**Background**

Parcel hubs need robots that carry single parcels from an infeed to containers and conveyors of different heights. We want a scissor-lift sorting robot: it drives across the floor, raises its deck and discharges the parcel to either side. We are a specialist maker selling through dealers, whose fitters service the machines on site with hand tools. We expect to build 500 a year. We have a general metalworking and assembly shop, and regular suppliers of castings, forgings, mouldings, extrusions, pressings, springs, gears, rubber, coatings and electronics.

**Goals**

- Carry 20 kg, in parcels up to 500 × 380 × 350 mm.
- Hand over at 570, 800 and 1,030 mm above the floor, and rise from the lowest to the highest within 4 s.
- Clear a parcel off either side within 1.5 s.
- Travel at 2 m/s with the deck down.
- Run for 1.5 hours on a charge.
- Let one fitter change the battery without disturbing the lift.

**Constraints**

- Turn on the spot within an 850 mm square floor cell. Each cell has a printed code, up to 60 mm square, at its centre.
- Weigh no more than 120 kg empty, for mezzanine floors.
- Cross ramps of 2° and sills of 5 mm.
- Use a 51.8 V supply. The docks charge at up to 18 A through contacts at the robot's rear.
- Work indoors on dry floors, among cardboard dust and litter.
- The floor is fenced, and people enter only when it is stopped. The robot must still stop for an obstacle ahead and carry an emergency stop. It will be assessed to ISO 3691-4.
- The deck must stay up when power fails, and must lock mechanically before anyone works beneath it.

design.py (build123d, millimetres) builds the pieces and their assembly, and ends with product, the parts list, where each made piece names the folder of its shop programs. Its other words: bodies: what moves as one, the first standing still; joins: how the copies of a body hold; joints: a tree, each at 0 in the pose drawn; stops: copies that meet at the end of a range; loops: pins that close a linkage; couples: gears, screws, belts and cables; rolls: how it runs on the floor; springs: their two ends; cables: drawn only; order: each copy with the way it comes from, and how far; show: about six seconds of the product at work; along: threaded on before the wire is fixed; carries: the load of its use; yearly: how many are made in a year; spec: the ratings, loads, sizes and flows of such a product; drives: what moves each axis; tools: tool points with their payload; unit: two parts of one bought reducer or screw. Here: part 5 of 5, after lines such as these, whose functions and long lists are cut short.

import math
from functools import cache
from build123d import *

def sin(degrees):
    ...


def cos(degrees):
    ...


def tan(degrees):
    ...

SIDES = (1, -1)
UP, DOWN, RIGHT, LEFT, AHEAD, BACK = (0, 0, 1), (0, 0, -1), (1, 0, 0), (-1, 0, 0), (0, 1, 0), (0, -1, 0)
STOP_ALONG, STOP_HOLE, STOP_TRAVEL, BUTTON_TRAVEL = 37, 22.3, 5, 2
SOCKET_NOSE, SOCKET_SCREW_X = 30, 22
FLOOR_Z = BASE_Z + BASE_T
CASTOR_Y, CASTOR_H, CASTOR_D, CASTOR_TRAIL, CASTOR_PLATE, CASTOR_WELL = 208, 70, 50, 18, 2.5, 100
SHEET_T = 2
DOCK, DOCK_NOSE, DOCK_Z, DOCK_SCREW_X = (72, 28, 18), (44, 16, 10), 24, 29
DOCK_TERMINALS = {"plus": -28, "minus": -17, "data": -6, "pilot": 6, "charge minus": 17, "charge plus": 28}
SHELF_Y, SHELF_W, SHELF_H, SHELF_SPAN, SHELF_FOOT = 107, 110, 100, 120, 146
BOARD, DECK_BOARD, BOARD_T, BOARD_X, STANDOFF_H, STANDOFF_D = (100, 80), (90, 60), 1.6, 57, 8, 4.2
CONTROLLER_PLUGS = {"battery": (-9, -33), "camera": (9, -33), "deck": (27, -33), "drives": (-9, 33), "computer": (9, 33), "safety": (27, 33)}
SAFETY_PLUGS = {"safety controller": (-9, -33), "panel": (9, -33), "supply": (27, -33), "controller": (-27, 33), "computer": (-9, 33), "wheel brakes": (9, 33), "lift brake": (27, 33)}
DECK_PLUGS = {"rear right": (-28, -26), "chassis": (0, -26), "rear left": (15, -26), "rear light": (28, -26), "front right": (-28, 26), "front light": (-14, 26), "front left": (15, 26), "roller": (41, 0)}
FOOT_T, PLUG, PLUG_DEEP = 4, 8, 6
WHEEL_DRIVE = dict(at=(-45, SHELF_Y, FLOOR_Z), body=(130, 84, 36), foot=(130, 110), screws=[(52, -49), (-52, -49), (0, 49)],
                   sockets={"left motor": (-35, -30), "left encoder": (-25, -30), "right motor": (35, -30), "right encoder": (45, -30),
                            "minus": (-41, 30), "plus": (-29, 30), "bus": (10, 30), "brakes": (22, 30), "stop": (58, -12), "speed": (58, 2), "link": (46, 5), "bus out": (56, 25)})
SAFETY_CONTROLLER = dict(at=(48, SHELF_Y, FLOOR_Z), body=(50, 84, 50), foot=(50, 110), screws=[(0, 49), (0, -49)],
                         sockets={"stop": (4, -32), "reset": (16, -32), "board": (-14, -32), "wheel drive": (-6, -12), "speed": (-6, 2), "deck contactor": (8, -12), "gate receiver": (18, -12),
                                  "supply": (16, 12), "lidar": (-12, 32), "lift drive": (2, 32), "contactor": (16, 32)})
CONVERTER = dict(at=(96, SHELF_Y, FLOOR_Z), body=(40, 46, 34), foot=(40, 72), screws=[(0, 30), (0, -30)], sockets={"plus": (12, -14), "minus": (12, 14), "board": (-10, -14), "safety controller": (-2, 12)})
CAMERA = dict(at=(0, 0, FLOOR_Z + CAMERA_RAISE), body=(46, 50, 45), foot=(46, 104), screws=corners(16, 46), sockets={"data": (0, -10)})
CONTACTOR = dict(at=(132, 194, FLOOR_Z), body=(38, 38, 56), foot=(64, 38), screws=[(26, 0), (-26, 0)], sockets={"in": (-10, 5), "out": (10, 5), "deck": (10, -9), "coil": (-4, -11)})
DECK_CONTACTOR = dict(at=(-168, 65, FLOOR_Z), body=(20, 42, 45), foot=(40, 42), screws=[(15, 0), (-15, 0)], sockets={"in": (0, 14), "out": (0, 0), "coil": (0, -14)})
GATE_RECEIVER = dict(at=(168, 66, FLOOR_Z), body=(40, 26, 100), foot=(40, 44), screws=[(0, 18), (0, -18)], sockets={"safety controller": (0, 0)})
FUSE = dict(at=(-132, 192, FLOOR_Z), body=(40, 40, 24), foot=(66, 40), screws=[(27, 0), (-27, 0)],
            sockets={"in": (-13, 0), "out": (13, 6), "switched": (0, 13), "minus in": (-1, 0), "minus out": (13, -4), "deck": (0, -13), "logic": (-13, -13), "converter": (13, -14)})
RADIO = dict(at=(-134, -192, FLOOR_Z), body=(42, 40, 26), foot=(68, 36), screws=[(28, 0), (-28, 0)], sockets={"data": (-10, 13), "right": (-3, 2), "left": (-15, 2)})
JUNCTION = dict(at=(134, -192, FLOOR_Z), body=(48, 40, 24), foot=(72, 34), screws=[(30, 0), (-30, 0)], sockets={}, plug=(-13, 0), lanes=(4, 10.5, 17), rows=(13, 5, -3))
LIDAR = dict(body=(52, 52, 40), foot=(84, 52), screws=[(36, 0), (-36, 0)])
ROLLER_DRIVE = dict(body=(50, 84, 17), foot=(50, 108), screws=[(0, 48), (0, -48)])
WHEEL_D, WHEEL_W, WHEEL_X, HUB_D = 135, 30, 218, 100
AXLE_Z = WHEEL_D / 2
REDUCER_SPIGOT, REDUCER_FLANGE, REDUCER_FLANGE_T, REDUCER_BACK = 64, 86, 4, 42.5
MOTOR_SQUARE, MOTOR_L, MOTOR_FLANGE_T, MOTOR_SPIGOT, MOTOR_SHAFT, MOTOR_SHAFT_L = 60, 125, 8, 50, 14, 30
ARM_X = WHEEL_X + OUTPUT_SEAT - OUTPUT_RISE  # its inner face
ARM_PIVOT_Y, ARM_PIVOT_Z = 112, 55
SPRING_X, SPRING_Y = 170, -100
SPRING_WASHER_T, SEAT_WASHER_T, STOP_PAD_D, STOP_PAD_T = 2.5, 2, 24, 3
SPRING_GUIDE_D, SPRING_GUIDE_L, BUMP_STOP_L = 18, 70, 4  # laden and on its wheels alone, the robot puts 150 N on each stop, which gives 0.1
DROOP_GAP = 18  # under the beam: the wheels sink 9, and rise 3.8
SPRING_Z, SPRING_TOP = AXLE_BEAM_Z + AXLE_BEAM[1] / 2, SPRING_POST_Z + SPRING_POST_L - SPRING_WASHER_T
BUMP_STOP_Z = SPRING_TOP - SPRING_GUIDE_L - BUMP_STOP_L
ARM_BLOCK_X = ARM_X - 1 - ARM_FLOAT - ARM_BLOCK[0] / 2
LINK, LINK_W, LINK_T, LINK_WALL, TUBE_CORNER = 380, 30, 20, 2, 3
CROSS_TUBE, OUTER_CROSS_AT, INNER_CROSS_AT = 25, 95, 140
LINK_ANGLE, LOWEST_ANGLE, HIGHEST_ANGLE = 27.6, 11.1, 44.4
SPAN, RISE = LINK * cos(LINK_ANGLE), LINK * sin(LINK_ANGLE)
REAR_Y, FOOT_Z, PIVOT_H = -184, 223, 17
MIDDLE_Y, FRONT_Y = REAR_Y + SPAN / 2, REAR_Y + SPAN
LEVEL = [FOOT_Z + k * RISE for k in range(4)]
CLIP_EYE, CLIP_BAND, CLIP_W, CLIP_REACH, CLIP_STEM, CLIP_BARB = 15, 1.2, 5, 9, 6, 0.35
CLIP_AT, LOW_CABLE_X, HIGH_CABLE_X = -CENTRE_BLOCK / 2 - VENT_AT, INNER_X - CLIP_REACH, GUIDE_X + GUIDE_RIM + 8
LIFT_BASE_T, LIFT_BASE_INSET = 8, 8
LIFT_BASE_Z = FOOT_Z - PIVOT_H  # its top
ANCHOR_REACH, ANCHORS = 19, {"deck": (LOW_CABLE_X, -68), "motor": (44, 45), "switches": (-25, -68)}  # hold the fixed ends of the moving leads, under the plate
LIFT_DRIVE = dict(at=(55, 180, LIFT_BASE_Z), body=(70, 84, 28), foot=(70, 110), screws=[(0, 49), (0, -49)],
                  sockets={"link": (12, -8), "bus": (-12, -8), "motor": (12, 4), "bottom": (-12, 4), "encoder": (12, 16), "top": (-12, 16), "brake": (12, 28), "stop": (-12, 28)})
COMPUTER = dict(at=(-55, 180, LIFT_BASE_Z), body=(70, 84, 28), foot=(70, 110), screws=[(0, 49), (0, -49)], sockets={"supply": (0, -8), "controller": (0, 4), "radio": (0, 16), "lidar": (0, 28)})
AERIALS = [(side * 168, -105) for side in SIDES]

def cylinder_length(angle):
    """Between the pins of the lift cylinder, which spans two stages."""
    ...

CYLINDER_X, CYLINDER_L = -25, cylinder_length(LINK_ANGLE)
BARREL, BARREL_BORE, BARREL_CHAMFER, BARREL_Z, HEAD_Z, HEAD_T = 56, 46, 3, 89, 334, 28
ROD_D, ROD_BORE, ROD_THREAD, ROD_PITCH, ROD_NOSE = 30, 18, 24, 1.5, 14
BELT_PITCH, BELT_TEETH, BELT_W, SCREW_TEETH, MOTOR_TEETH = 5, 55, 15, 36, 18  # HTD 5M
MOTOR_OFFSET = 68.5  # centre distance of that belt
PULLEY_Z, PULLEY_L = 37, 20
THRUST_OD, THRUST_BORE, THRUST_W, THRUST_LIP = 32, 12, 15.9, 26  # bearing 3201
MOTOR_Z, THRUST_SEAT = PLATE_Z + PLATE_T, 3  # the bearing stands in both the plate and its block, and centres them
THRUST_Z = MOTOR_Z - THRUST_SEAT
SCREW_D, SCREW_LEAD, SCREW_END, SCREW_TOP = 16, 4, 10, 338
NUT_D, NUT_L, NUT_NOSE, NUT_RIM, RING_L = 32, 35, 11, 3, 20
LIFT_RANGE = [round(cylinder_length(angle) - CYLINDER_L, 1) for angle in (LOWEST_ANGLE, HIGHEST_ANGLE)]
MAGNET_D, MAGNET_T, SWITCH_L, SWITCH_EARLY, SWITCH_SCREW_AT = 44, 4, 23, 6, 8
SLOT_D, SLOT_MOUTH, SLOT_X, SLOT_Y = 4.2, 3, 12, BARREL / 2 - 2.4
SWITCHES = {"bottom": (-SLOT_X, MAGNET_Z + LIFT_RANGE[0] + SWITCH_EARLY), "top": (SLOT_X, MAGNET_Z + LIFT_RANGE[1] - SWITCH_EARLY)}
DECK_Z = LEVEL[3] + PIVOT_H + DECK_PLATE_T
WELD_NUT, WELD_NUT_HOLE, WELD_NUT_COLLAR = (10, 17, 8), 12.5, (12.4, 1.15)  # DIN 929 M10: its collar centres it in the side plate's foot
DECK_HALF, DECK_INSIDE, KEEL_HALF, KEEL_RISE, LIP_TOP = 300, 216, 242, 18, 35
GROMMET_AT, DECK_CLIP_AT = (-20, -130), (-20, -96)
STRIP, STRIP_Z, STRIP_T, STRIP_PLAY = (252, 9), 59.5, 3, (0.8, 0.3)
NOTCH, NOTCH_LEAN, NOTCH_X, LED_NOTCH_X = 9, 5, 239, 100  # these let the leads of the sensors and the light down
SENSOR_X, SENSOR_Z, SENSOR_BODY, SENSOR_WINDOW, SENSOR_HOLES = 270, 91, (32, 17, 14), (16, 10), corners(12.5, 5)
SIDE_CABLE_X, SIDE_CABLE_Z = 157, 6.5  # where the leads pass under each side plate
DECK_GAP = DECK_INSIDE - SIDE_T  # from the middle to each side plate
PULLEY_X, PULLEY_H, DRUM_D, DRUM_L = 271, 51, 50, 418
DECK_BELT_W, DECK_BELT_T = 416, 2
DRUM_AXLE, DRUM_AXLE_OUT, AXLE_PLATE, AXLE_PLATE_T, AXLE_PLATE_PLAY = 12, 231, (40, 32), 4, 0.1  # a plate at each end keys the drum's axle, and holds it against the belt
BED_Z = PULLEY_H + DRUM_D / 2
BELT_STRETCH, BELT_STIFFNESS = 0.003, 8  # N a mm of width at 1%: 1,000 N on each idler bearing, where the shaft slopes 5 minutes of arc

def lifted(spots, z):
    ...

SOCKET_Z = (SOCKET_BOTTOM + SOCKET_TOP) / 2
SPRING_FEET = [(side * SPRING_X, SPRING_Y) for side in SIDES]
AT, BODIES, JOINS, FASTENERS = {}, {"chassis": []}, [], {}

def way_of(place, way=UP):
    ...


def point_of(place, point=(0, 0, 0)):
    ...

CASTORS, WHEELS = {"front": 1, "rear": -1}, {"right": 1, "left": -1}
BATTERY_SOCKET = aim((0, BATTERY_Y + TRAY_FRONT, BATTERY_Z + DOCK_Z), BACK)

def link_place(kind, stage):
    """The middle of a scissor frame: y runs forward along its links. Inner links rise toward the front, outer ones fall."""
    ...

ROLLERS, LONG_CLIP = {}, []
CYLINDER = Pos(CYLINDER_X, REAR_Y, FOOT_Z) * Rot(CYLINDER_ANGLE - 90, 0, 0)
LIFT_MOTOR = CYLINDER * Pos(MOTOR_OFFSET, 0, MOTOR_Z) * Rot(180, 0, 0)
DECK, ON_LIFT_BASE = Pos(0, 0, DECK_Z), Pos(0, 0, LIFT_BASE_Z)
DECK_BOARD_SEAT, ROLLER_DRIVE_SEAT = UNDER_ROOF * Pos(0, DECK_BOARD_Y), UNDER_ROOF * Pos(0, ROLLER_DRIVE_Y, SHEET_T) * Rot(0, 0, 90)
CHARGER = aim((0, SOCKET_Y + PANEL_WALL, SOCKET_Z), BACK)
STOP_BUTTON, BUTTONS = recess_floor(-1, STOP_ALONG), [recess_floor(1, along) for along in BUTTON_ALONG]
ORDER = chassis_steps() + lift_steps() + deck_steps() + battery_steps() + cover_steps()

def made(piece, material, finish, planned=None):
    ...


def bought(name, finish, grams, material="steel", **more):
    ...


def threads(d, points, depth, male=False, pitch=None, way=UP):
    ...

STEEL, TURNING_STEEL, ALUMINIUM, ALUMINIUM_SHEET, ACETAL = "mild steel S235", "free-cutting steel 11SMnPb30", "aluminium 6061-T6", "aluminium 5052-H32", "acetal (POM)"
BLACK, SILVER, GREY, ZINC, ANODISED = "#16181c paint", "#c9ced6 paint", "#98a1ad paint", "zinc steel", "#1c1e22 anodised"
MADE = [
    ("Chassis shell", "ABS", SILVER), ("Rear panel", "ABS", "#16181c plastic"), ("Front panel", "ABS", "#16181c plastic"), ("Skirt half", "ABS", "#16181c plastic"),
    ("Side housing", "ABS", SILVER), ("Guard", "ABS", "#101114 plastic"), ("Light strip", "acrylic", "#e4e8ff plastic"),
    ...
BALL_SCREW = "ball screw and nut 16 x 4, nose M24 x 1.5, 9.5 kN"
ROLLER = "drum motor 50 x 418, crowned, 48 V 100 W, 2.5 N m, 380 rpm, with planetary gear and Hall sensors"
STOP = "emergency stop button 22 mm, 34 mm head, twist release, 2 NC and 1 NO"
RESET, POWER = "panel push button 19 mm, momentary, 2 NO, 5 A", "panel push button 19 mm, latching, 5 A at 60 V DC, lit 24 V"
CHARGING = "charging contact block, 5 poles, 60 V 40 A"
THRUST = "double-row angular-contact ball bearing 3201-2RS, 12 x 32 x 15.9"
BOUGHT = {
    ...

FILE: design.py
    "Washer M12": bought("hardened washer 12.2 x 24 x 4", "blackened steel", 10), "Lock nut M12": {"bought": "ISO7040 M12", "finish": "blackened steel"},
    "Weld nut": bought("weld nut DIN 929 M10", BLACK, 10, STEEL, threads=threads(10, [(0, 0, -WELD_NUT_COLLAR[1])], WELD_NUT[2] + WELD_NUT_COLLAR[1])),
    "Roller inner": {"bought": "BEARING 6900"}, "Roller outer": {"bought": "BEARING 6900"},
    "Idler bearing inner": {"bought": "BEARING 6001"}, "Idler bearing outer": {"bought": "BEARING 6001"},
    "Thrust bearing inner": bought(THRUST, "bright steel", 20, "bearing steel"), "Thrust bearing outer": bought(THRUST, "bright steel", 38, "bearing steel"),
    "Ball screw": bought(BALL_SCREW, "bright steel", 400, "bearing steel", threads=threads(THRUST_BORE, [(0, 0, THRUST_Z)], PULLEY_Z + PULLEY_L - THRUST_Z, True, 1)),
    "Ball nut": bought(BALL_SCREW, "grey steel", 180, "bearing steel", threads=threads(ROD_THREAD, [(0, 0, 0)], NUT_NOSE, True, ROD_PITCH)),
    "Screw lock nut": bought("bearing lock nut M12 x 1, 17 x 8", "blackened steel", 9, threads=threads(THRUST_BORE, [(0, 0, 0)], 8, False, 1)),
    "Screw pulley": bought("timing pulley HTD 5M, 36 teeth, 15 mm belt, bore 10, keyway", "aluminium", 120, "aluminium", threads=threads(4, [(-SCREW_END / 2, 0, PULLEY_L / 2)], 20, way=LEFT)),
    "Motor pulley": bought("timing pulley HTD 5M, 18 teeth, 15 mm belt, bore 14, keyway", "grey steel", 65, threads=threads(4, [(-MOTOR_SHAFT / 2, 0, PULLEY_L / 2)], 5, way=LEFT)),
    "Toothed belt": bought(f"timing belt HTD 5M, 15 wide, endless, {BELT_TEETH * BELT_PITCH} long", "black rubber", 15, "rubber"),
    "Deck belt": bought(f"conveyor belt, PVC on polyester, 416 x 2, {BELT_STIFFNESS} N/mm at 1%, endless, {(4 * PULLEY_X + math.pi * DRUM_D) / (1 + BELT_STRETCH):.0f} long", "#3c4044 rubber", 1200, "rubber"),
    "Roller axle": bought(ROLLER, "bright steel", 1500, threads=[thread for side in SIDES for thread in threads(12, [(0, 0, side * DECK_GAP)], side * (DRUM_AXLE_OUT - DECK_GAP), True, 1)]),
    "Roller shell": bought(ROLLER, ZINC, 1000),
    "Parcel sensor": bought("through-beam light barrier 24 V, sender or receiver", "#22252a plastic", 12, "PBT", threads=threads(3, lifted(SENSOR_HOLES, 0), 7)),
    "LED tape": bought("self-adhesive LED tape 24 V 2 W", "white plastic", 4, "PET"),
    "Stop button": bought(STOP, "black plastic", 35, "PA6", threads=threads(22, [(0, 0, 0)], -14, True, 1)), "Stop button head": bought(STOP, "#d4202a plastic", 9, "PA6"),
    "Stop button nut": bought("hex lock nut M22x1, 26 across flats, 2.5 high", "nickel", 4, "brass", threads=threads(22, [(0, 0, 0)], 2.5, False, 1)),
    "Reset button": bought(RESET, "stainless steel", 22, threads=threads(19, [(0, 0, 0)], -16, True, 1)), "Reset cap": bought(RESET, "#7d8468 paint", 3),
    "Power button": bought(POWER, "stainless steel", 22, threads=threads(19, [(0, 0, 0)], -16, True, 1)), "Power cap": bought(POWER, "#3f8cff plastic", 3),
    "Button nut": bought("hex lock nut M19x1, 22 across flats, 2.5 high", "nickel", 3, "brass", threads=threads(19, [(0, 0, 0)], 2.5, False, 1)),
    "Charging block": bought(CHARGING, "black plastic", 45, "PA6", threads=threads(3, [(side * SOCKET_SCREW_X, 0, 0) for side in SIDES], -9)), "Charging pin": bought(CHARGING, "nickel", 2, "copper"),
}


def hinge(name, on, moves, at, axis=RIGHT, **more):
    return {"name": name, "type": "hinge", "on": on, "moves": moves, "at": list(at), "axis": list(axis), **more}


def pin_at(y, level):
    return [0, y, FOOT_Z + level * RISE]


def lift_stroke(belt_height):
    """The cylinder's travel from its place as drawn that brings the belt to that height."""
    rise = RISE + (belt_height - DECK_Z - BED_Z - DECK_BELT_T) / 3
    return round(cylinder_length(math.degrees(math.asin(rise / LINK))) - CYLINDER_L, 1)


DROOP = math.degrees(math.atan(DROOP_GAP / (ARM_PIVOT_Y - SPRING_Y + STOP_PAD_D / 2)))
BUMP = -math.degrees(math.atan((BUMP_STOP_Z - SPRING_Z) / (ARM_PIVOT_Y - SPRING_Y + SPRING_GUIDE_D / 2)))
# The hinges of the scissor and the cylinder have no range of their own: the loops tie them to the lift's
JOINTS = [
    {"name": "lift", "type": "slide", "on": "cylinder", "moves": "rod", "at": point_of(CYLINDER, (0, 0, HEAD_Z)), "axis": way_of(CYLINDER), "range": LIFT_RANGE},
    hinge("cylinder swing", "chassis", "cylinder", point_of(CYLINDER)),
    hinge("lift screw", "cylinder", "lift screw", point_of(CYLINDER, (0, 0, THRUST_Z)), way_of(CYLINDER)),
    hinge("lift rotor", "cylinder", "lift rotor", point_of(LIFT_MOTOR), way_of(CYLINDER)),
    hinge("foot pivot", "chassis", "inner 1", pin_at(REAR_Y, 0)),
    *[hinge(f"crossing {stage}", f"inner {stage}", f"outer {stage}", pin_at(MIDDLE_Y, stage - 0.5)) for stage in (1, 2, 3)],
    *[hinge(f"knee {stage}", f"outer {stage}", f"inner {stage + 1}", pin_at(REAR_Y, stage)) for stage in (1, 2)],
    hinge("deck pivot", "outer 3", "deck", pin_at(REAR_Y, 3)),
    *[hinge(name, body, name, at) for name, (body, at) in ROLLERS.items()],
    hinge("suspension", "chassis", "axle", (0, ARM_PIVOT_Y, ARM_PIVOT_Z), range=[BUMP, DROOP]),
    hinge("belt", "deck", "drum", point_of(DECK, (PULLEY_X, 0, PULLEY_H)), AHEAD),
    hinge("idler", "deck", "idler", point_of(DECK, (-PULLEY_X, 0, PULLEY_H)), AHEAD),
]
for name, place, travel in (("stop head", STOP_BUTTON, STOP_TRAVEL), ("reset cap", BUTTONS[0], BUTTON_TRAVEL), ("power cap", BUTTONS[1], BUTTON_TRAVEL)):
    JOINTS.append({"name": name, "type": "slide", "on": "chassis", "moves": name, "at": point_of(place), "axis": way_of(place, DOWN), "range": [0, travel]})
for name, side in WHEELS.items():
    JOINTS += [hinge(f"{name} wheel", "axle", f"{name} wheel", (side * WHEEL_X, 0, AXLE_Z)), hinge(f"{name} rotor", "axle", f"{name} rotor", (side * ARM_BLOCK_X, 0, AXLE_Z))]
for name, side in CASTORS.items():
    JOINTS += [hinge(f"{name} swivel", "chassis", f"{name} fork", (0, side * CASTOR_Y, CASTOR_H), UP),
               hinge(f"{name} castor", f"{name} fork", f"{name} castor", (0, side * CASTOR_Y - CASTOR_TRAIL, CASTOR_D / 2))]

BEND = 3.3  # radius of each bend, in cable diameters
RED, DARK, GREY_LEAD, ORANGE, GREEN = "red rubber", "black rubber", "grey rubber", "orange rubber", "green rubber"


def cable(d, finish, *way):
    """A cable by its corners, each of them rounded, and by (point, heading) where it hangs in a curve. A body's name holds for what follows it."""
    body, spots, through = "chassis", [], []
    for item in way:
        if isinstance(item, str):
            body = item
        else:
            spots.append((body, Vector(item[0]), Vector(item[1])) if len(item) == 2 else (body, Vector(item), None))
    legs = [(b[1] - a[1]).normalized() for a, b in zip(spots, spots[1:])]
    for (body, point, heading), before, after in zip(spots, [None, *legs], [*legs, None]):
        if heading is None and before is not None and after is not None:
            reach = max(BEND * d * tan(before.get_angle(after) / 2), d)
            through += [(body, point - before * reach, before), (body, point + after * reach, after)]
        else:
            through.append((body, point, next(known for known in (heading, before, after) if known is not None)))
    apart = [now for now, then in zip(through, through[1:]) if (now[1] - then[1]).length > 2] + through[-1:]
    return {"d": d, "finish": finish, "through": [[body, [round(v, 1) for v in point], [round(v, 3) for v in heading]] for body, point, heading in apart]}


def rising(spot, z, *bends):
    """Up out of a socket, and on at that height."""
    return [spot, (*spot[:2], z), *lifted(bends, z)]


def falling(spot, z):
    return rising(spot, z)[::-1]


def between(start, end, z, *bends):
    return rising(start, z, *bends) + falling(end, z)


def socket(box, name):
    return tuple(Vector(box["at"]) + Vector(*box["sockets"][name], box["body"][2] - PLUG_DEEP))


def controller(plug):
    return (CONTROLLER_PLUGS[plug][0] - BOARD_X, CONTROLLER_PLUGS[plug][1] + SHELF_Y, FLOOR_Z + SHELF_H + STANDOFF_H + BOARD_T)


def safety(plug):
    return (SAFETY_PLUGS[plug][0] + BOARD_X, SAFETY_PLUGS[plug][1] + SHELF_Y, FLOOR_Z + SHELF_H + STANDOFF_H + BOARD_T)


def battery(pole):
    return point_of(BATTERY_SOCKET, (DOCK_TERMINALS[pole], DOCK[1] / 2 - PLUG_DEEP, -DOCK[2] / 2))


def lidar(side):
    """A socket in the LiDAR's side, and a straight piece from there."""
    return [(side * (LIDAR["body"][0] / 2 + out), CASTOR_Y, 98) for out in (0, 30)]


def round_the_shelf(low, high, x, y):
    """From a box under the shelf, past its edge, to a board on it."""
    return [*rising(low, 100, (x, y)), (x, y, 164), *falling(high, 164)]


def up_to(box, name, x, y, z):
    """From that height under the lift base, through its window, into a box on it."""
    end = socket(box, name)
    top = end[2] + (40 if abs(end[0]) > 60 else 30)
    return [(x, y, z), (x, y, top), *falling(end, top)]


def down_the_duct(lane, row, y):
    """From y, over the tray's lip and along the battery's right side, into the panel socket."""
    end = tuple(Vector(JUNCTION["at"]) + Vector(JUNCTION["lanes"][lane], JUNCTION["rows"][row], JUNCTION["body"][2] - PLUG_DEEP))
    return [(end[0], y, 128 + 8 * row), (end[0], -72, 128 + 8 * row), (end[0], -150, 95 + 8 * row), *falling(end, 95 + 8 * row)]


def shell_lead(d, finish, part, depth, x, way, *loop):
    """From the back of a part in the rear panel, through a loop that lets the shell be drawn off, into the plug of the panel socket."""
    end = tuple(Vector(JUNCTION["at"]) + Vector(*JUNCTION["plug"], JUNCTION["body"][2] - PLUG_DEEP) + Vector(8 * (way // 4) - 4, 12 - 8 * (way % 4)))
    height = 92 + 14 * (way // 4)
    return cable(d, finish, *[point_of(part, (x, 0, -depth - out)) for out in (0, BEND * d + 2)], *loop, (loop[-1][0], end[1], height), *falling(end, height))


def on_link(kind, stage, x, *spots):
    """Corners beside a scissor frame: along its links from the crossing, and above them."""
    return [f"{kind} {stage}", *[point_of(link_place(kind, stage), (x, along, above)) for along, above in spots]]


def curl(y, z, r, sense, *spots):
    """Places on a circle across the robot, by their x and their angle up from ahead; sense 1 runs up in front."""
    return [((x, y + r * cos(angle), z + r * sin(angle)), (0, -sense * sin(angle), sense * cos(angle))) for x, angle in spots]


# The deck cables are of drag-chain grade. They take the turn of the foot and the first crossing in free bows of 7 to 8 diameters' radius,
# and that of each knee in a loose coil on a guide, which opens and closes like a clock spring: the strain there is under 2%. So nothing slides in the clips.
DECK_CABLE_D, DECK_CABLE_PITCH, BOW_R, BOW_AHEAD, WRAP = 5, 5.5, 40, 24, CROSS_TUBE / 2 + CLIP_REACH
COIL, ANCHOR_Z = 540 - 2 * LINK_ANGLE, LIFT_BASE_Z - LIFT_BASE_T - ANCHOR_REACH
COIL_SHIFT = 2 * DECK_CABLE_PITCH * COIL / 360


def coil(bodies, y, z, x, start, sense):
    """The coil round a knee, from x inward: its first half on one frame and its second on the next."""
    spots = curl(y, z, WRAP, sense, *[(x - COIL_SHIFT * part, start + sense * COIL * part) for part in (0, 0.13, 0.26, 0.39, 0.61, 0.74, 0.87, 1)])
    return [bodies[0], *spots[:4], bodies[1], *spots[4:]]


def up_the_scissor(k):
    """The way of the first or second deck cable: inside the right-hand links, tied into their clips."""
    beside = DECK_CABLE_PITCH * (k - 0.5)
    low, high, x, z = LOW_CABLE_X + beside, HIGH_CABLE_X + beside, GROMMET_AT[0] - beside, LEVEL[3] - 3.5 + beside
    rise, fall, y = way_of(link_place("inner", 1), AHEAD), way_of(link_place("outer", 1), BACK), GROMMET_AT[1] + (z - DECK_Z)
    clip = lambda kind, stage, heading, *alongs: [f"{kind} {stage}", *[(point_of(link_place(kind, stage), (low, CLIP_AT + along, 0)), heading) for along in alongs]]
    bow = curl(MIDDLE_Y + BOW_AHEAD, FOOT_Z + RISE / 2, BOW_R, 1, *[(low, angle) for angle in (-120, -55, 55, 120)])
    return [(low, -30, ANCHOR_Z), *curl(ANCHORS["deck"][1] - 20, ANCHOR_Z + BOW_R, BOW_R, -1, (low, 270), (low, 190)), *clip("inner", 1, rise, -24, 4), *bow[:2], "outer 1", *bow[2:], *clip("outer", 1, fall, 4, -4),
            *coil(("outer 1", "inner 2"), REAR_Y, LEVEL[1], low, 270 - LINK_ANGLE, -1), *on_link("inner", 2, low - COIL_SHIFT, (-135, WRAP)), *clip("inner", 2, rise, -4, 4),
            *on_link("inner", 2, low, (-6, WRAP), (24, WRAP)), *on_link("inner", 2, high + COIL_SHIFT, (130, -WRAP)),
            *coil(("inner 2", "outer 3"), FRONT_Y, LEVEL[2], high + COIL_SHIFT, LINK_ANGLE - 90, 1), *on_link("outer", 3, high, (-OUTER_CROSS_AT - 14, WRAP)),
            "deck", (high + 4, REAR_Y - 8, z), (x, REAR_Y - 8, z), (x, y, z), (x, GROMMET_AT[1] + SHEET_T + CLIP_REACH, DECK_Z + SHEET_T + CLIP_REACH)]


def deck_plug(plug, way):
    """A side-entry plug of the deck board, and a straight piece out of it."""
    spot = Vector(point_of(DECK_BOARD_SEAT, (*DECK_PLUGS[plug], STANDOFF_H + BOARD_T + 2.4)))
    return ["deck", tuple(spot), tuple(spot + Vector(way) * 20)]


def roller_drive(x, side):
    return point_of(ROLLER_DRIVE_SEAT, (side * (ROLLER_DRIVE["body"][0] / 2 - PLUG_DEEP), x, 10))


def on_deck(*spots):
    return [(x, y, DECK_Z + z) for x, y, z in spots]


def deck_leads(name, side):
    """To the two light barriers and the light of one side, under the side plate; each has a plug behind the housing."""
    out, near, far, leads, turn = (0, side, 0), side * (DECK_INSIDE + 4.5), side * (DECK_INSIDE + 17), [], 80 if side > 0 else -40
    for hand, end in WHEELS.items():
        hole, notch = end * SIDE_CABLE_X, end * NOTCH_X
        leads.append(cable(3, GREY_LEAD, *deck_plug(f"{name} {hand}", out), *on_deck((end * 60, turn, 14), (end * 110, turn, 8), (hole, side * 160, SIDE_CABLE_Z), (hole, far, SIDE_CABLE_Z), (notch, far, 10), (notch, far, 56),
                                                                                   (notch, near, 72), (notch, near, SENSOR_Z), (end * (SENSOR_X - SENSOR_BODY[0] / 2), near, SENSOR_Z))))
    hole, notch = -side * (SIDE_CABLE_X - 5), -side * LED_NOTCH_X
    return leads + [cable(2.5, GREY_LEAD, *deck_plug(f"{name} light", out), *on_deck((-side * 10, turn + side * 4, 16), (-side * 100, turn + side * 6, 14), (hole, side * 165, SIDE_CABLE_Z), (hole, far, SIDE_CABLE_Z), (notch, far, 10),
                                                                                    (notch, near, 38), (notch, near, STRIP_Z - 3), (-side * 65, side * (DECK_INSIDE + 1.4), STRIP_Z - 3)))]


MOTOR_LEADS = {"motor": (6, ORANGE, -1), "encoder": (5, GREEN, 1)}


def wheel_motor_lead(name, side, lead):
    d, finish, beside = MOTOR_LEADS[lead]
    x, z = side * (ARM_X - REDUCER_BACK - MOTOR_L + 20) + 4 * beside, AXLE_Z + MOTOR_SQUARE / 2 + 5
    return cable(d, finish, "axle", (x, 12, z), (x, 28, z), "chassis", *falling(socket(WHEEL_DRIVE, f"{name} {lead}"), z + 10))

def lift_motor_lead(lead):
    """It hangs in a bow under the cylinder."""
    d, finish, beside = MOTOR_LEADS[lead]
    (x, y), plane = ANCHORS["motor"], socket(LIFT_DRIVE, lead)[1]
    x, plug = x + 3.2 * beside, [(point_of(CYLINDER, (MOTOR_OFFSET + 3.2 * beside, 35, MOTOR_Z + MOTOR_L - back)), way_of(CYLINDER, DOWN)) for back in (34, 44)]
    return cable(d, finish, "cylinder", *plug, "chassis", *curl(y - 90, ANCHOR_Z + 34, 34, 1, (x, 180), (x, 270)), (x, plane - 30, ANCHOR_Z), *up_to(LIFT_DRIVE, lead, 9, plane, ANCHOR_Z))


LIMIT_BOW_BACK, LIMIT_BOW_R = 35, 12  # the bow lies behind the anchor, so that the leads stay slack with the lift up


def limit_lead(name):
    """Down its slot, and in a bow under the cylinder."""
    (x, z), (across, y), plane = SWITCHES[name], ANCHORS["switches"], socket(LIFT_DRIVE, name)[1] - 6
    out = (point_of(CYLINDER, (x, SLOT_Y + 14, BARREL_Z + 5)), way_of(CYLINDER, (0, sin(50), -cos(50))))
    bow = curl(y - LIMIT_BOW_BACK, ANCHOR_Z + LIMIT_BOW_R, LIMIT_BOW_R, 1, (across + x / 6, 150), (across + x / 6, 270))
    return cable(2.2, GREY_LEAD, "cylinder", *[(point_of(CYLINDER, (x, SLOT_Y, at)), way_of(CYLINDER, DOWN)) for at in (z - SWITCH_L / 2, BARREL_Z + 23)], out,
                 "chassis", *bow, (across - x / 6, plane - 8, ANCHOR_Z), *up_to(LIFT_DRIVE, name, 0, plane, ANCHOR_Z))


# Rails
#   51.8 V, 30 A: battery -> its socket -> main fuse -> contactor -> wheel drive (2 x 12 A) -> lift drive (12 A); 6 mm2 cores, and 2 x 2.5 mm2 between the drives.
#   51.8 V, 5 A: contactor -> deck fuse -> deck contactor -> roller drive (3 A), on 2 x 0.75 mm2. Both rails return over the fuse block's minus bar.
#   51.8 V, 5 A: logic fuse -> power button -> converter.
#   58.8 V, 18 A: charging block -> the battery's own fused port, whose relay closes only while the dock holds the pilot pin; the pins are dead otherwise.
#   24 V, 4 A: converter -> safety controller (and through it the gate receiver); converter -> safety board -> computer (and through it LiDAR and radio) and controller (and through it camera, deck board and the drives' logic).
#   24 V, 1 A: safety controller -> safety board -> the brake inputs of both drives; safety controller -> the coil of each contactor.
#   3.3 V, 0.3 A: a step-down converter on the controller and on the deck board.
# Each servo motor has a power cable, 4 x 1 mm2, and a cable for encoder and brake from its drive; the drum motor has one for power and Hall sensors.
# The safety controller reads the stop button's two contacts, the LiDAR's two field outputs and the gate receiver's two outputs with test pulses. When one opens, it at once drops the deck contactor,
# so that the belt coasts to rest within 0.2 m, tells the controller over the safety board's RUN line, and has the wheels and the lift ramp down.
# 1.8 s later it opens both torque-off channels of each drive and the brakes' supply, each on cores of its own, in cables that carry no steady 24 V.
# Only the stop button latches, and opens the main contactor too: the robot restarts when the reset button is pressed and let go, and both mirror contacts show open.
# A gate stop ends when the gate is shut and reset from outside the fence. A field stop ends by itself, once the field has been clear for 2 s; a deck contactor that sticks opens the main one and latches.
# The safety controller reads both wheels' speed from the wheel drive's encoder outputs, and picks the LiDAR's field over four cores of its lead:
# 0.1 m ahead up to 0.1 m/s, 0.4 m to 0.5 m/s, 1.2 m to 1.5 m/s and 2.7 m at full speed, where it stops in 2.5. So the robot slows as it nears a chute or a queue.
# To push the robot, the reset button is held while the stop is down, or 24 V is put on the two spare charging pins: either frees the wheel brakes alone.
# The computer navigates: it has LiDAR and radio on Ethernet, and the controller on RS-485. The controller reads the camera and sounds its buzzer before the robot moves.
# CAN joins deck board, controller, battery, wheel drive and lift drive, and is terminated at the first and the last. The limit switches go to
# the lift drive, the light barriers and the lights to the deck board, which also sets the roller drive's speed. The drive ramps it over 1 s, up and down.
CABLES = [
    cable(5.5, RED, *between(battery("plus"), socket(FUSE, "in"), 140, (-145, -30))),
    cable(5.5, DARK, *between(battery("minus"), socket(FUSE, "minus in"), 148, (-133, -20))),
    cable(5.5, RED, *between(socket(FUSE, "out"), socket(CONTACTOR, "in"), 150)),
    cable(5.5, RED, *rising(socket(CONTACTOR, "out"), 116, (112, 168)), (70, 167, 86), (-40, 167, 86), *falling(socket(WHEEL_DRIVE, "plus"), 86)),
    cable(5.5, DARK, *between(socket(FUSE, "minus out"), socket(WHEEL_DRIVE, "minus"), 90)),
    cable(5.5, RED, *rising(socket(CONTACTOR, "deck"), 104), (84, 167, 78), (-76, 167, 78), (-96, 212, 78), *falling(socket(FUSE, "switched"), 78)),
    cable(8, DARK, *rising(socket(WHEEL_DRIVE, "link"), 98), *up_to(LIFT_DRIVE, "link", 1, 170, 98)),
    cable(4, GREY_LEAD, *rising(socket(WHEEL_DRIVE, "bus out"), 98), *up_to(LIFT_DRIVE, "bus", 11, 170, 98)),
    cable(3.5, RED, *rising(socket(FUSE, "logic"), 124, (-145, 18), (-115, 18)), (-80, 18, 156), (90, 10, 156), *down_the_duct(1, 1, -20)),
    cable(3.5, RED, *rising(socket(CONVERTER, "plus"), 116, (108, 40)), *down_the_duct(2, 0, -10)),
    cable(3.5, DARK, *between(socket(FUSE, "converter"), socket(CONVERTER, "minus"), 118, (-100, 155), (90, 155))),
    cable(4, GREY_LEAD, *between(socket(CONVERTER, "safety controller"), socket(SAFETY_CONTROLLER, "supply"), 98)),
    cable(4, GREY_LEAD, *round_the_shelf(socket(CONVERTER, "board"), safety("supply"), 84, 44)),
    cable(4, GREY_LEAD, *rising(socket(SAFETY_CONTROLLER, "stop"), 118, (58, 36)), *down_the_duct(0, 0, -30)),
    cable(4, GREY_LEAD, *rising(socket(SAFETY_CONTROLLER, "reset"), 118, (68, 36)), *down_the_duct(1, 0, -24)),
    cable(4, GREY_LEAD, *between(socket(SAFETY_CONTROLLER, "wheel drive"), socket(WHEEL_DRIVE, "stop"), 98)),
    cable(4, GREY_LEAD, *between(socket(SAFETY_CONTROLLER, "speed"), socket(WHEEL_DRIVE, "speed"), 98)),
    cable(3.5, GREY_LEAD, *rising(socket(SAFETY_CONTROLLER, "deck contactor"), 118, (-104, 95), (-104, 42), (-144, 42)), *falling(socket(DECK_CONTACTOR, "coil"), 118)),
    cable(4, GREY_LEAD, *rising(socket(SAFETY_CONTROLLER, "gate receiver"), 108, (96, 42), (124, 42)), (142, 42, 142), *falling(socket(GATE_RECEIVER, "safety controller"), 142)),
    cable(4, GREY_LEAD, *rising(socket(SAFETY_CONTROLLER, "lift drive"), 104, (50, 174)), (50, 174, 160), *up_to(LIFT_DRIVE, "stop", 1, 214, 160)),
    cable(4, GREY_LEAD, *between(socket(SAFETY_CONTROLLER, "contactor"), socket(CONTACTOR, "coil"), 110, (92, 176))),
    cable(5, GREY_LEAD, *rising(socket(SAFETY_CONTROLLER, "lidar"), 98, (58, 178)), *lidar(1)[::-1]),
    cable(4, GREY_LEAD, *round_the_shelf(socket(SAFETY_CONTROLLER, "board"), safety("safety controller"), 44, 46)),
    cable(4, GREY_LEAD, *rising(safety("panel"), 168, (110, 20)), *down_the_duct(0, 1, -30)),
    cable(4, GREY_LEAD, *between(safety("controller"), controller("safety"), 160)),
    cable(4, GREY_LEAD, *rising(safety("computer"), 168, (-10, 140)), *up_to(COMPUTER, "supply", -10, 168, 168)),
    cable(3.5, GREY_LEAD, *rising(safety("wheel brakes"), 160, (66, 168)), (66, 168, 110), (-10, 158, 110), *falling(socket(WHEEL_DRIVE, "brakes"), 110)),
    cable(3.5, GREY_LEAD, *rising(safety("lift brake"), 168, (60, 208)), *up_to(LIFT_DRIVE, "brake", 9, 208, 168)),
    cable(4, GREY_LEAD, *round_the_shelf(socket(WHEEL_DRIVE, "bus"), controller("drives"), -56, 168)),
    cable(4, GREY_LEAD, *rising(controller("computer"), 164), *up_to(COMPUTER, "controller", -10, 182, 164)),
    cable(4, GREY_LEAD, *between(controller("camera"), socket(CAMERA, "data"), 166)),
    cable(4, GREY_LEAD, *rising(controller("battery"), 164, (-60, 44)), *falling(battery("data"), 150)),
    cable(5, GREY_LEAD, *rising(socket(RADIO, "data"), 178, (-144, 100), (-110, 196)), *up_to(COMPUTER, "radio", -10, 196, 178)),
    cable(5, GREY_LEAD, *lidar(-1), (*lidar(-1)[1][:2], 162), *up_to(COMPUTER, "lidar", -10, 210, 162)),
    *[cable(2.5, DARK, *between((x, y, LIFT_BASE_Z - 7), socket(RADIO, name), 186, (side * 148, -118), (side * 136, -160), *[(-110, -160)] * (side > 0))) for (name, side), (x, y) in zip(WHEELS.items(), AERIALS)],
    *[cable(d, finish, *rising(battery(pole), 144 + 7 * lane), *down_the_duct(lane, 2, 16 * lane - 44)) for lane, (pole, d, finish) in enumerate((("charge plus", 5.5, RED), ("charge minus", 5.5, DARK), ("pilot", 2.5, GREY_LEAD)))],
    shell_lead(5.5, RED, CHARGER, 14, -8, 1, (-60, -224, SOCKET_Z), (-118, -224, 92)),
    shell_lead(5.5, DARK, CHARGER, 14, 8, 0, (-60, -218, SOCKET_Z - 7), (-126, -218, 92)),
    shell_lead(3.5, GREY_LEAD, CHARGER, 14, 0, 2, (0, -222, 170), (-80, -222, 170), (-80, -222, 92)),
    shell_lead(4, GREY_LEAD, STOP_BUTTON, 40, 0, 4, (-104, -180, 176), (20, -180, 176), (20, -208, 176), (-72, -208, 176), (-72, -208, 106)),
    shell_lead(4, GREY_LEAD, BUTTONS[0], 34, 0, 7, (107, -186, 170), (-90, -186, 170)),
    *[shell_lead(3.5, finish, BUTTONS[1], 34, x, way, (136 + x, -176, 164), (120, -194 + x, 164), (-84 + x, -194 + x, 164)) for finish, x, way in ((RED, -4, 6), (RED, 4, 5), (GREY_LEAD, 0, 3))],
    *[wheel_motor_lead(name, side, lead) for name, side in WHEELS.items() for lead in MOTOR_LEADS],
    *[lift_motor_lead(lead) for lead in MOTOR_LEADS], *[limit_lead(name) for name in SWITCHES],
    cable(DECK_CABLE_D, DARK, *between(socket(FUSE, "deck"), socket(DECK_CONTACTOR, "in"), 106)),
    cable(DECK_CABLE_D, DARK, *rising(socket(DECK_CONTACTOR, "out"), 171), (-72, 24, 172), (78, 22, 170), *up_the_scissor(0), *on_deck((GROMMET_AT[0] + 2.75, -76, 11), (58, -30, 8), (58, 68, 8), (20, 68, 8)), roller_drive(20, -1)),
    cable(DECK_CABLE_D, DARK, *rising(controller("deck"), 170, (20, 30), (84, 30)), *up_the_scissor(1), *on_deck((GROMMET_AT[0] - 2.75, -60, 11)), *deck_plug("chassis", BACK)[:0:-1]),
    cable(3, GREY_LEAD, *deck_plug("roller", LEFT), *on_deck((-61, 72, 8), (-20, 72, 8)), roller_drive(-20, -1)),
    cable(4, ORANGE, "deck", roller_drive(20, 1), *on_deck((20, 165, 8), (SIDE_CABLE_X + 6, 172, 10), (SIDE_CABLE_X + 6, DECK_INSIDE + 11, SIDE_CABLE_Z), (205, DECK_INSIDE + 12, 22),
                                                          (246, DECK_INSIDE + 13, PULLEY_H - 16), (PULLEY_X - DRUM_AXLE / 2, DECK_INSIDE + 13, PULLEY_H))),
    *deck_leads("rear", -1), *deck_leads("front", 1),
]

product = {
    "name": "Scissor-lift sorting robot",
    "yearly": 500,
    "pieces": {**{name: entry for piece in MADE for name, entry in made(*piece).items()}, **BOUGHT, **FASTENERS},
    "bodies": BODIES,
    "joins": JOINS,
    "joints": JOINTS,
    "loops": [
        {"between": ["inner 1", "outer 2"], "at": pin_at(FRONT_Y, 1), "axis": RIGHT},
        {"between": ["inner 2", "outer 3"], "at": pin_at(FRONT_Y, 2), "axis": RIGHT},
        {"between": ["rod", "outer 3"], "at": point_of(CYLINDER, (0, 0, CYLINDER_L)), "axis": RIGHT},
        {"between": ["chassis", "outer 1 roller right"], "type": "slot", "along": AHEAD, "at": ROLLERS["outer 1 roller right"][1], "axis": RIGHT},
        {"between": ["deck", "inner 3 roller right"], "type": "slot", "along": AHEAD, "at": ROLLERS["inner 3 roller right"][1], "axis": RIGHT},
    ],
    "couples": [
        *[{"follows": f"{name} rotor", "drive": f"{name} wheel", "ratio": 10, "between": [f"Reducer input-{k}", f"Reducer output-{k}"], "unit": True} for k, name in enumerate(WHEELS, 1)],
        {"follows": "lift screw", "drive": "lift", "ratio": -360 / SCREW_LEAD, "between": ["Ball screw-1", "Ball nut-1"], "unit": True},
        {"follows": "lift rotor", "drive": "lift screw", "between": ["Motor pulley-1", "Screw pulley-1"], "belt": "Toothed belt-1"},
        {"follows": "idler", "drive": "belt", "between": ["Idler tube-1", "Roller shell-1"], "belt": "Deck belt-1"},
    ],
    "springs": [{"copy": f"Arm spring-{k}", "from": ["axle", [x, y, SPRING_Z]], "to": ["chassis", [x, y, SPRING_TOP]]} for k, (x, y) in enumerate(SPRING_FEET, 1)],
    "stops": [{"joint": "suspension", "at": DROOP, "between": ["Axle beam-1", "Stop pad-1"]}, {"joint": "suspension", "at": BUMP, "between": ["Axle beam-1", "Bump stop-1"]},
              {"joint": "lift", "at": LIFT_RANGE[0], "between": ["Ball nut-1", "Buffer-1"]}],
    "rolls": {"along": AHEAD, "wheels": [*[[f"{name} wheel", f"Tyre-{k}"] for k, name in enumerate(WHEELS, 1)], *[[f"{name} castor", f"Castor wheels-{k}"] for k, name in enumerate(CASTORS, 1)]]},
    # Wheels: 1.27 N m x 10 x 0.95, and three times that briefly. Lift: 1.27 N m x 2 x 0.95 on a 4 mm lead at 90%; folded, with
    # payload and friction, it needs 3,100 N. Its drive limits the current to 6,000 N, which the thrust bearing bears.
    # The wheel drive ramps at 1.5 m/s2 at most, in an emergency stop too; the tyres slip at 2.1. With the deck above 800 it keeps to 0.5 m/s
    # and 1 m/s2, where a castor would lift at 1.8. The robot turns on the spot and drives forward; it reverses only to dock, at 0.1 m/s.
    "drives": [
        *[{"joint": f"{name} wheel", "by": [f"Motor case-{k}", f"Motor rotor-{k}"], "rated": 12, "peak": 36, "speed": 2130, "brake": True} for k, name in enumerate(WHEELS, 1)],
        {"joint": "lift", "by": ["Motor case-3", "Motor rotor-3"], "rated": 3400, "peak": 6000, "speed": 100, "brake": True},
        {"joint": "belt", "by": ["Roller axle-1", "Roller shell-1"], "rated": 2.5, "peak": 6, "speed": 2200},
    ],
    "tools": [{"on": "Slider bed-1", "at": point_of(DECK, (0, 0, BED_Z + DECK_BELT_T)), "payload_kg": 20}],
    "carries": [{"on": ["Slider bed-1"], "newtons": 200}],
    "cables": CABLES,
    "order": ORDER,
    "show": [
        {"move": {"lift": LIFT_RANGE[0]}, "seconds": 1.2},
        {"move": {"roll": 400, "lift": lift_stroke(800)}, "seconds": 1.5},
        {"move": {"lift": LIFT_RANGE[1]}, "seconds": 1.4},
        {"move": {"belt": 1440}, "seconds": 1.2, "steady": True},
        {"move": {"roll": 0, "lift": 0}, "seconds": 1.5},
    ],
    "spec": {"grams": 100000, "size": [600, 560, None], "volts": 51.8, "run_hours": 1.5},
}
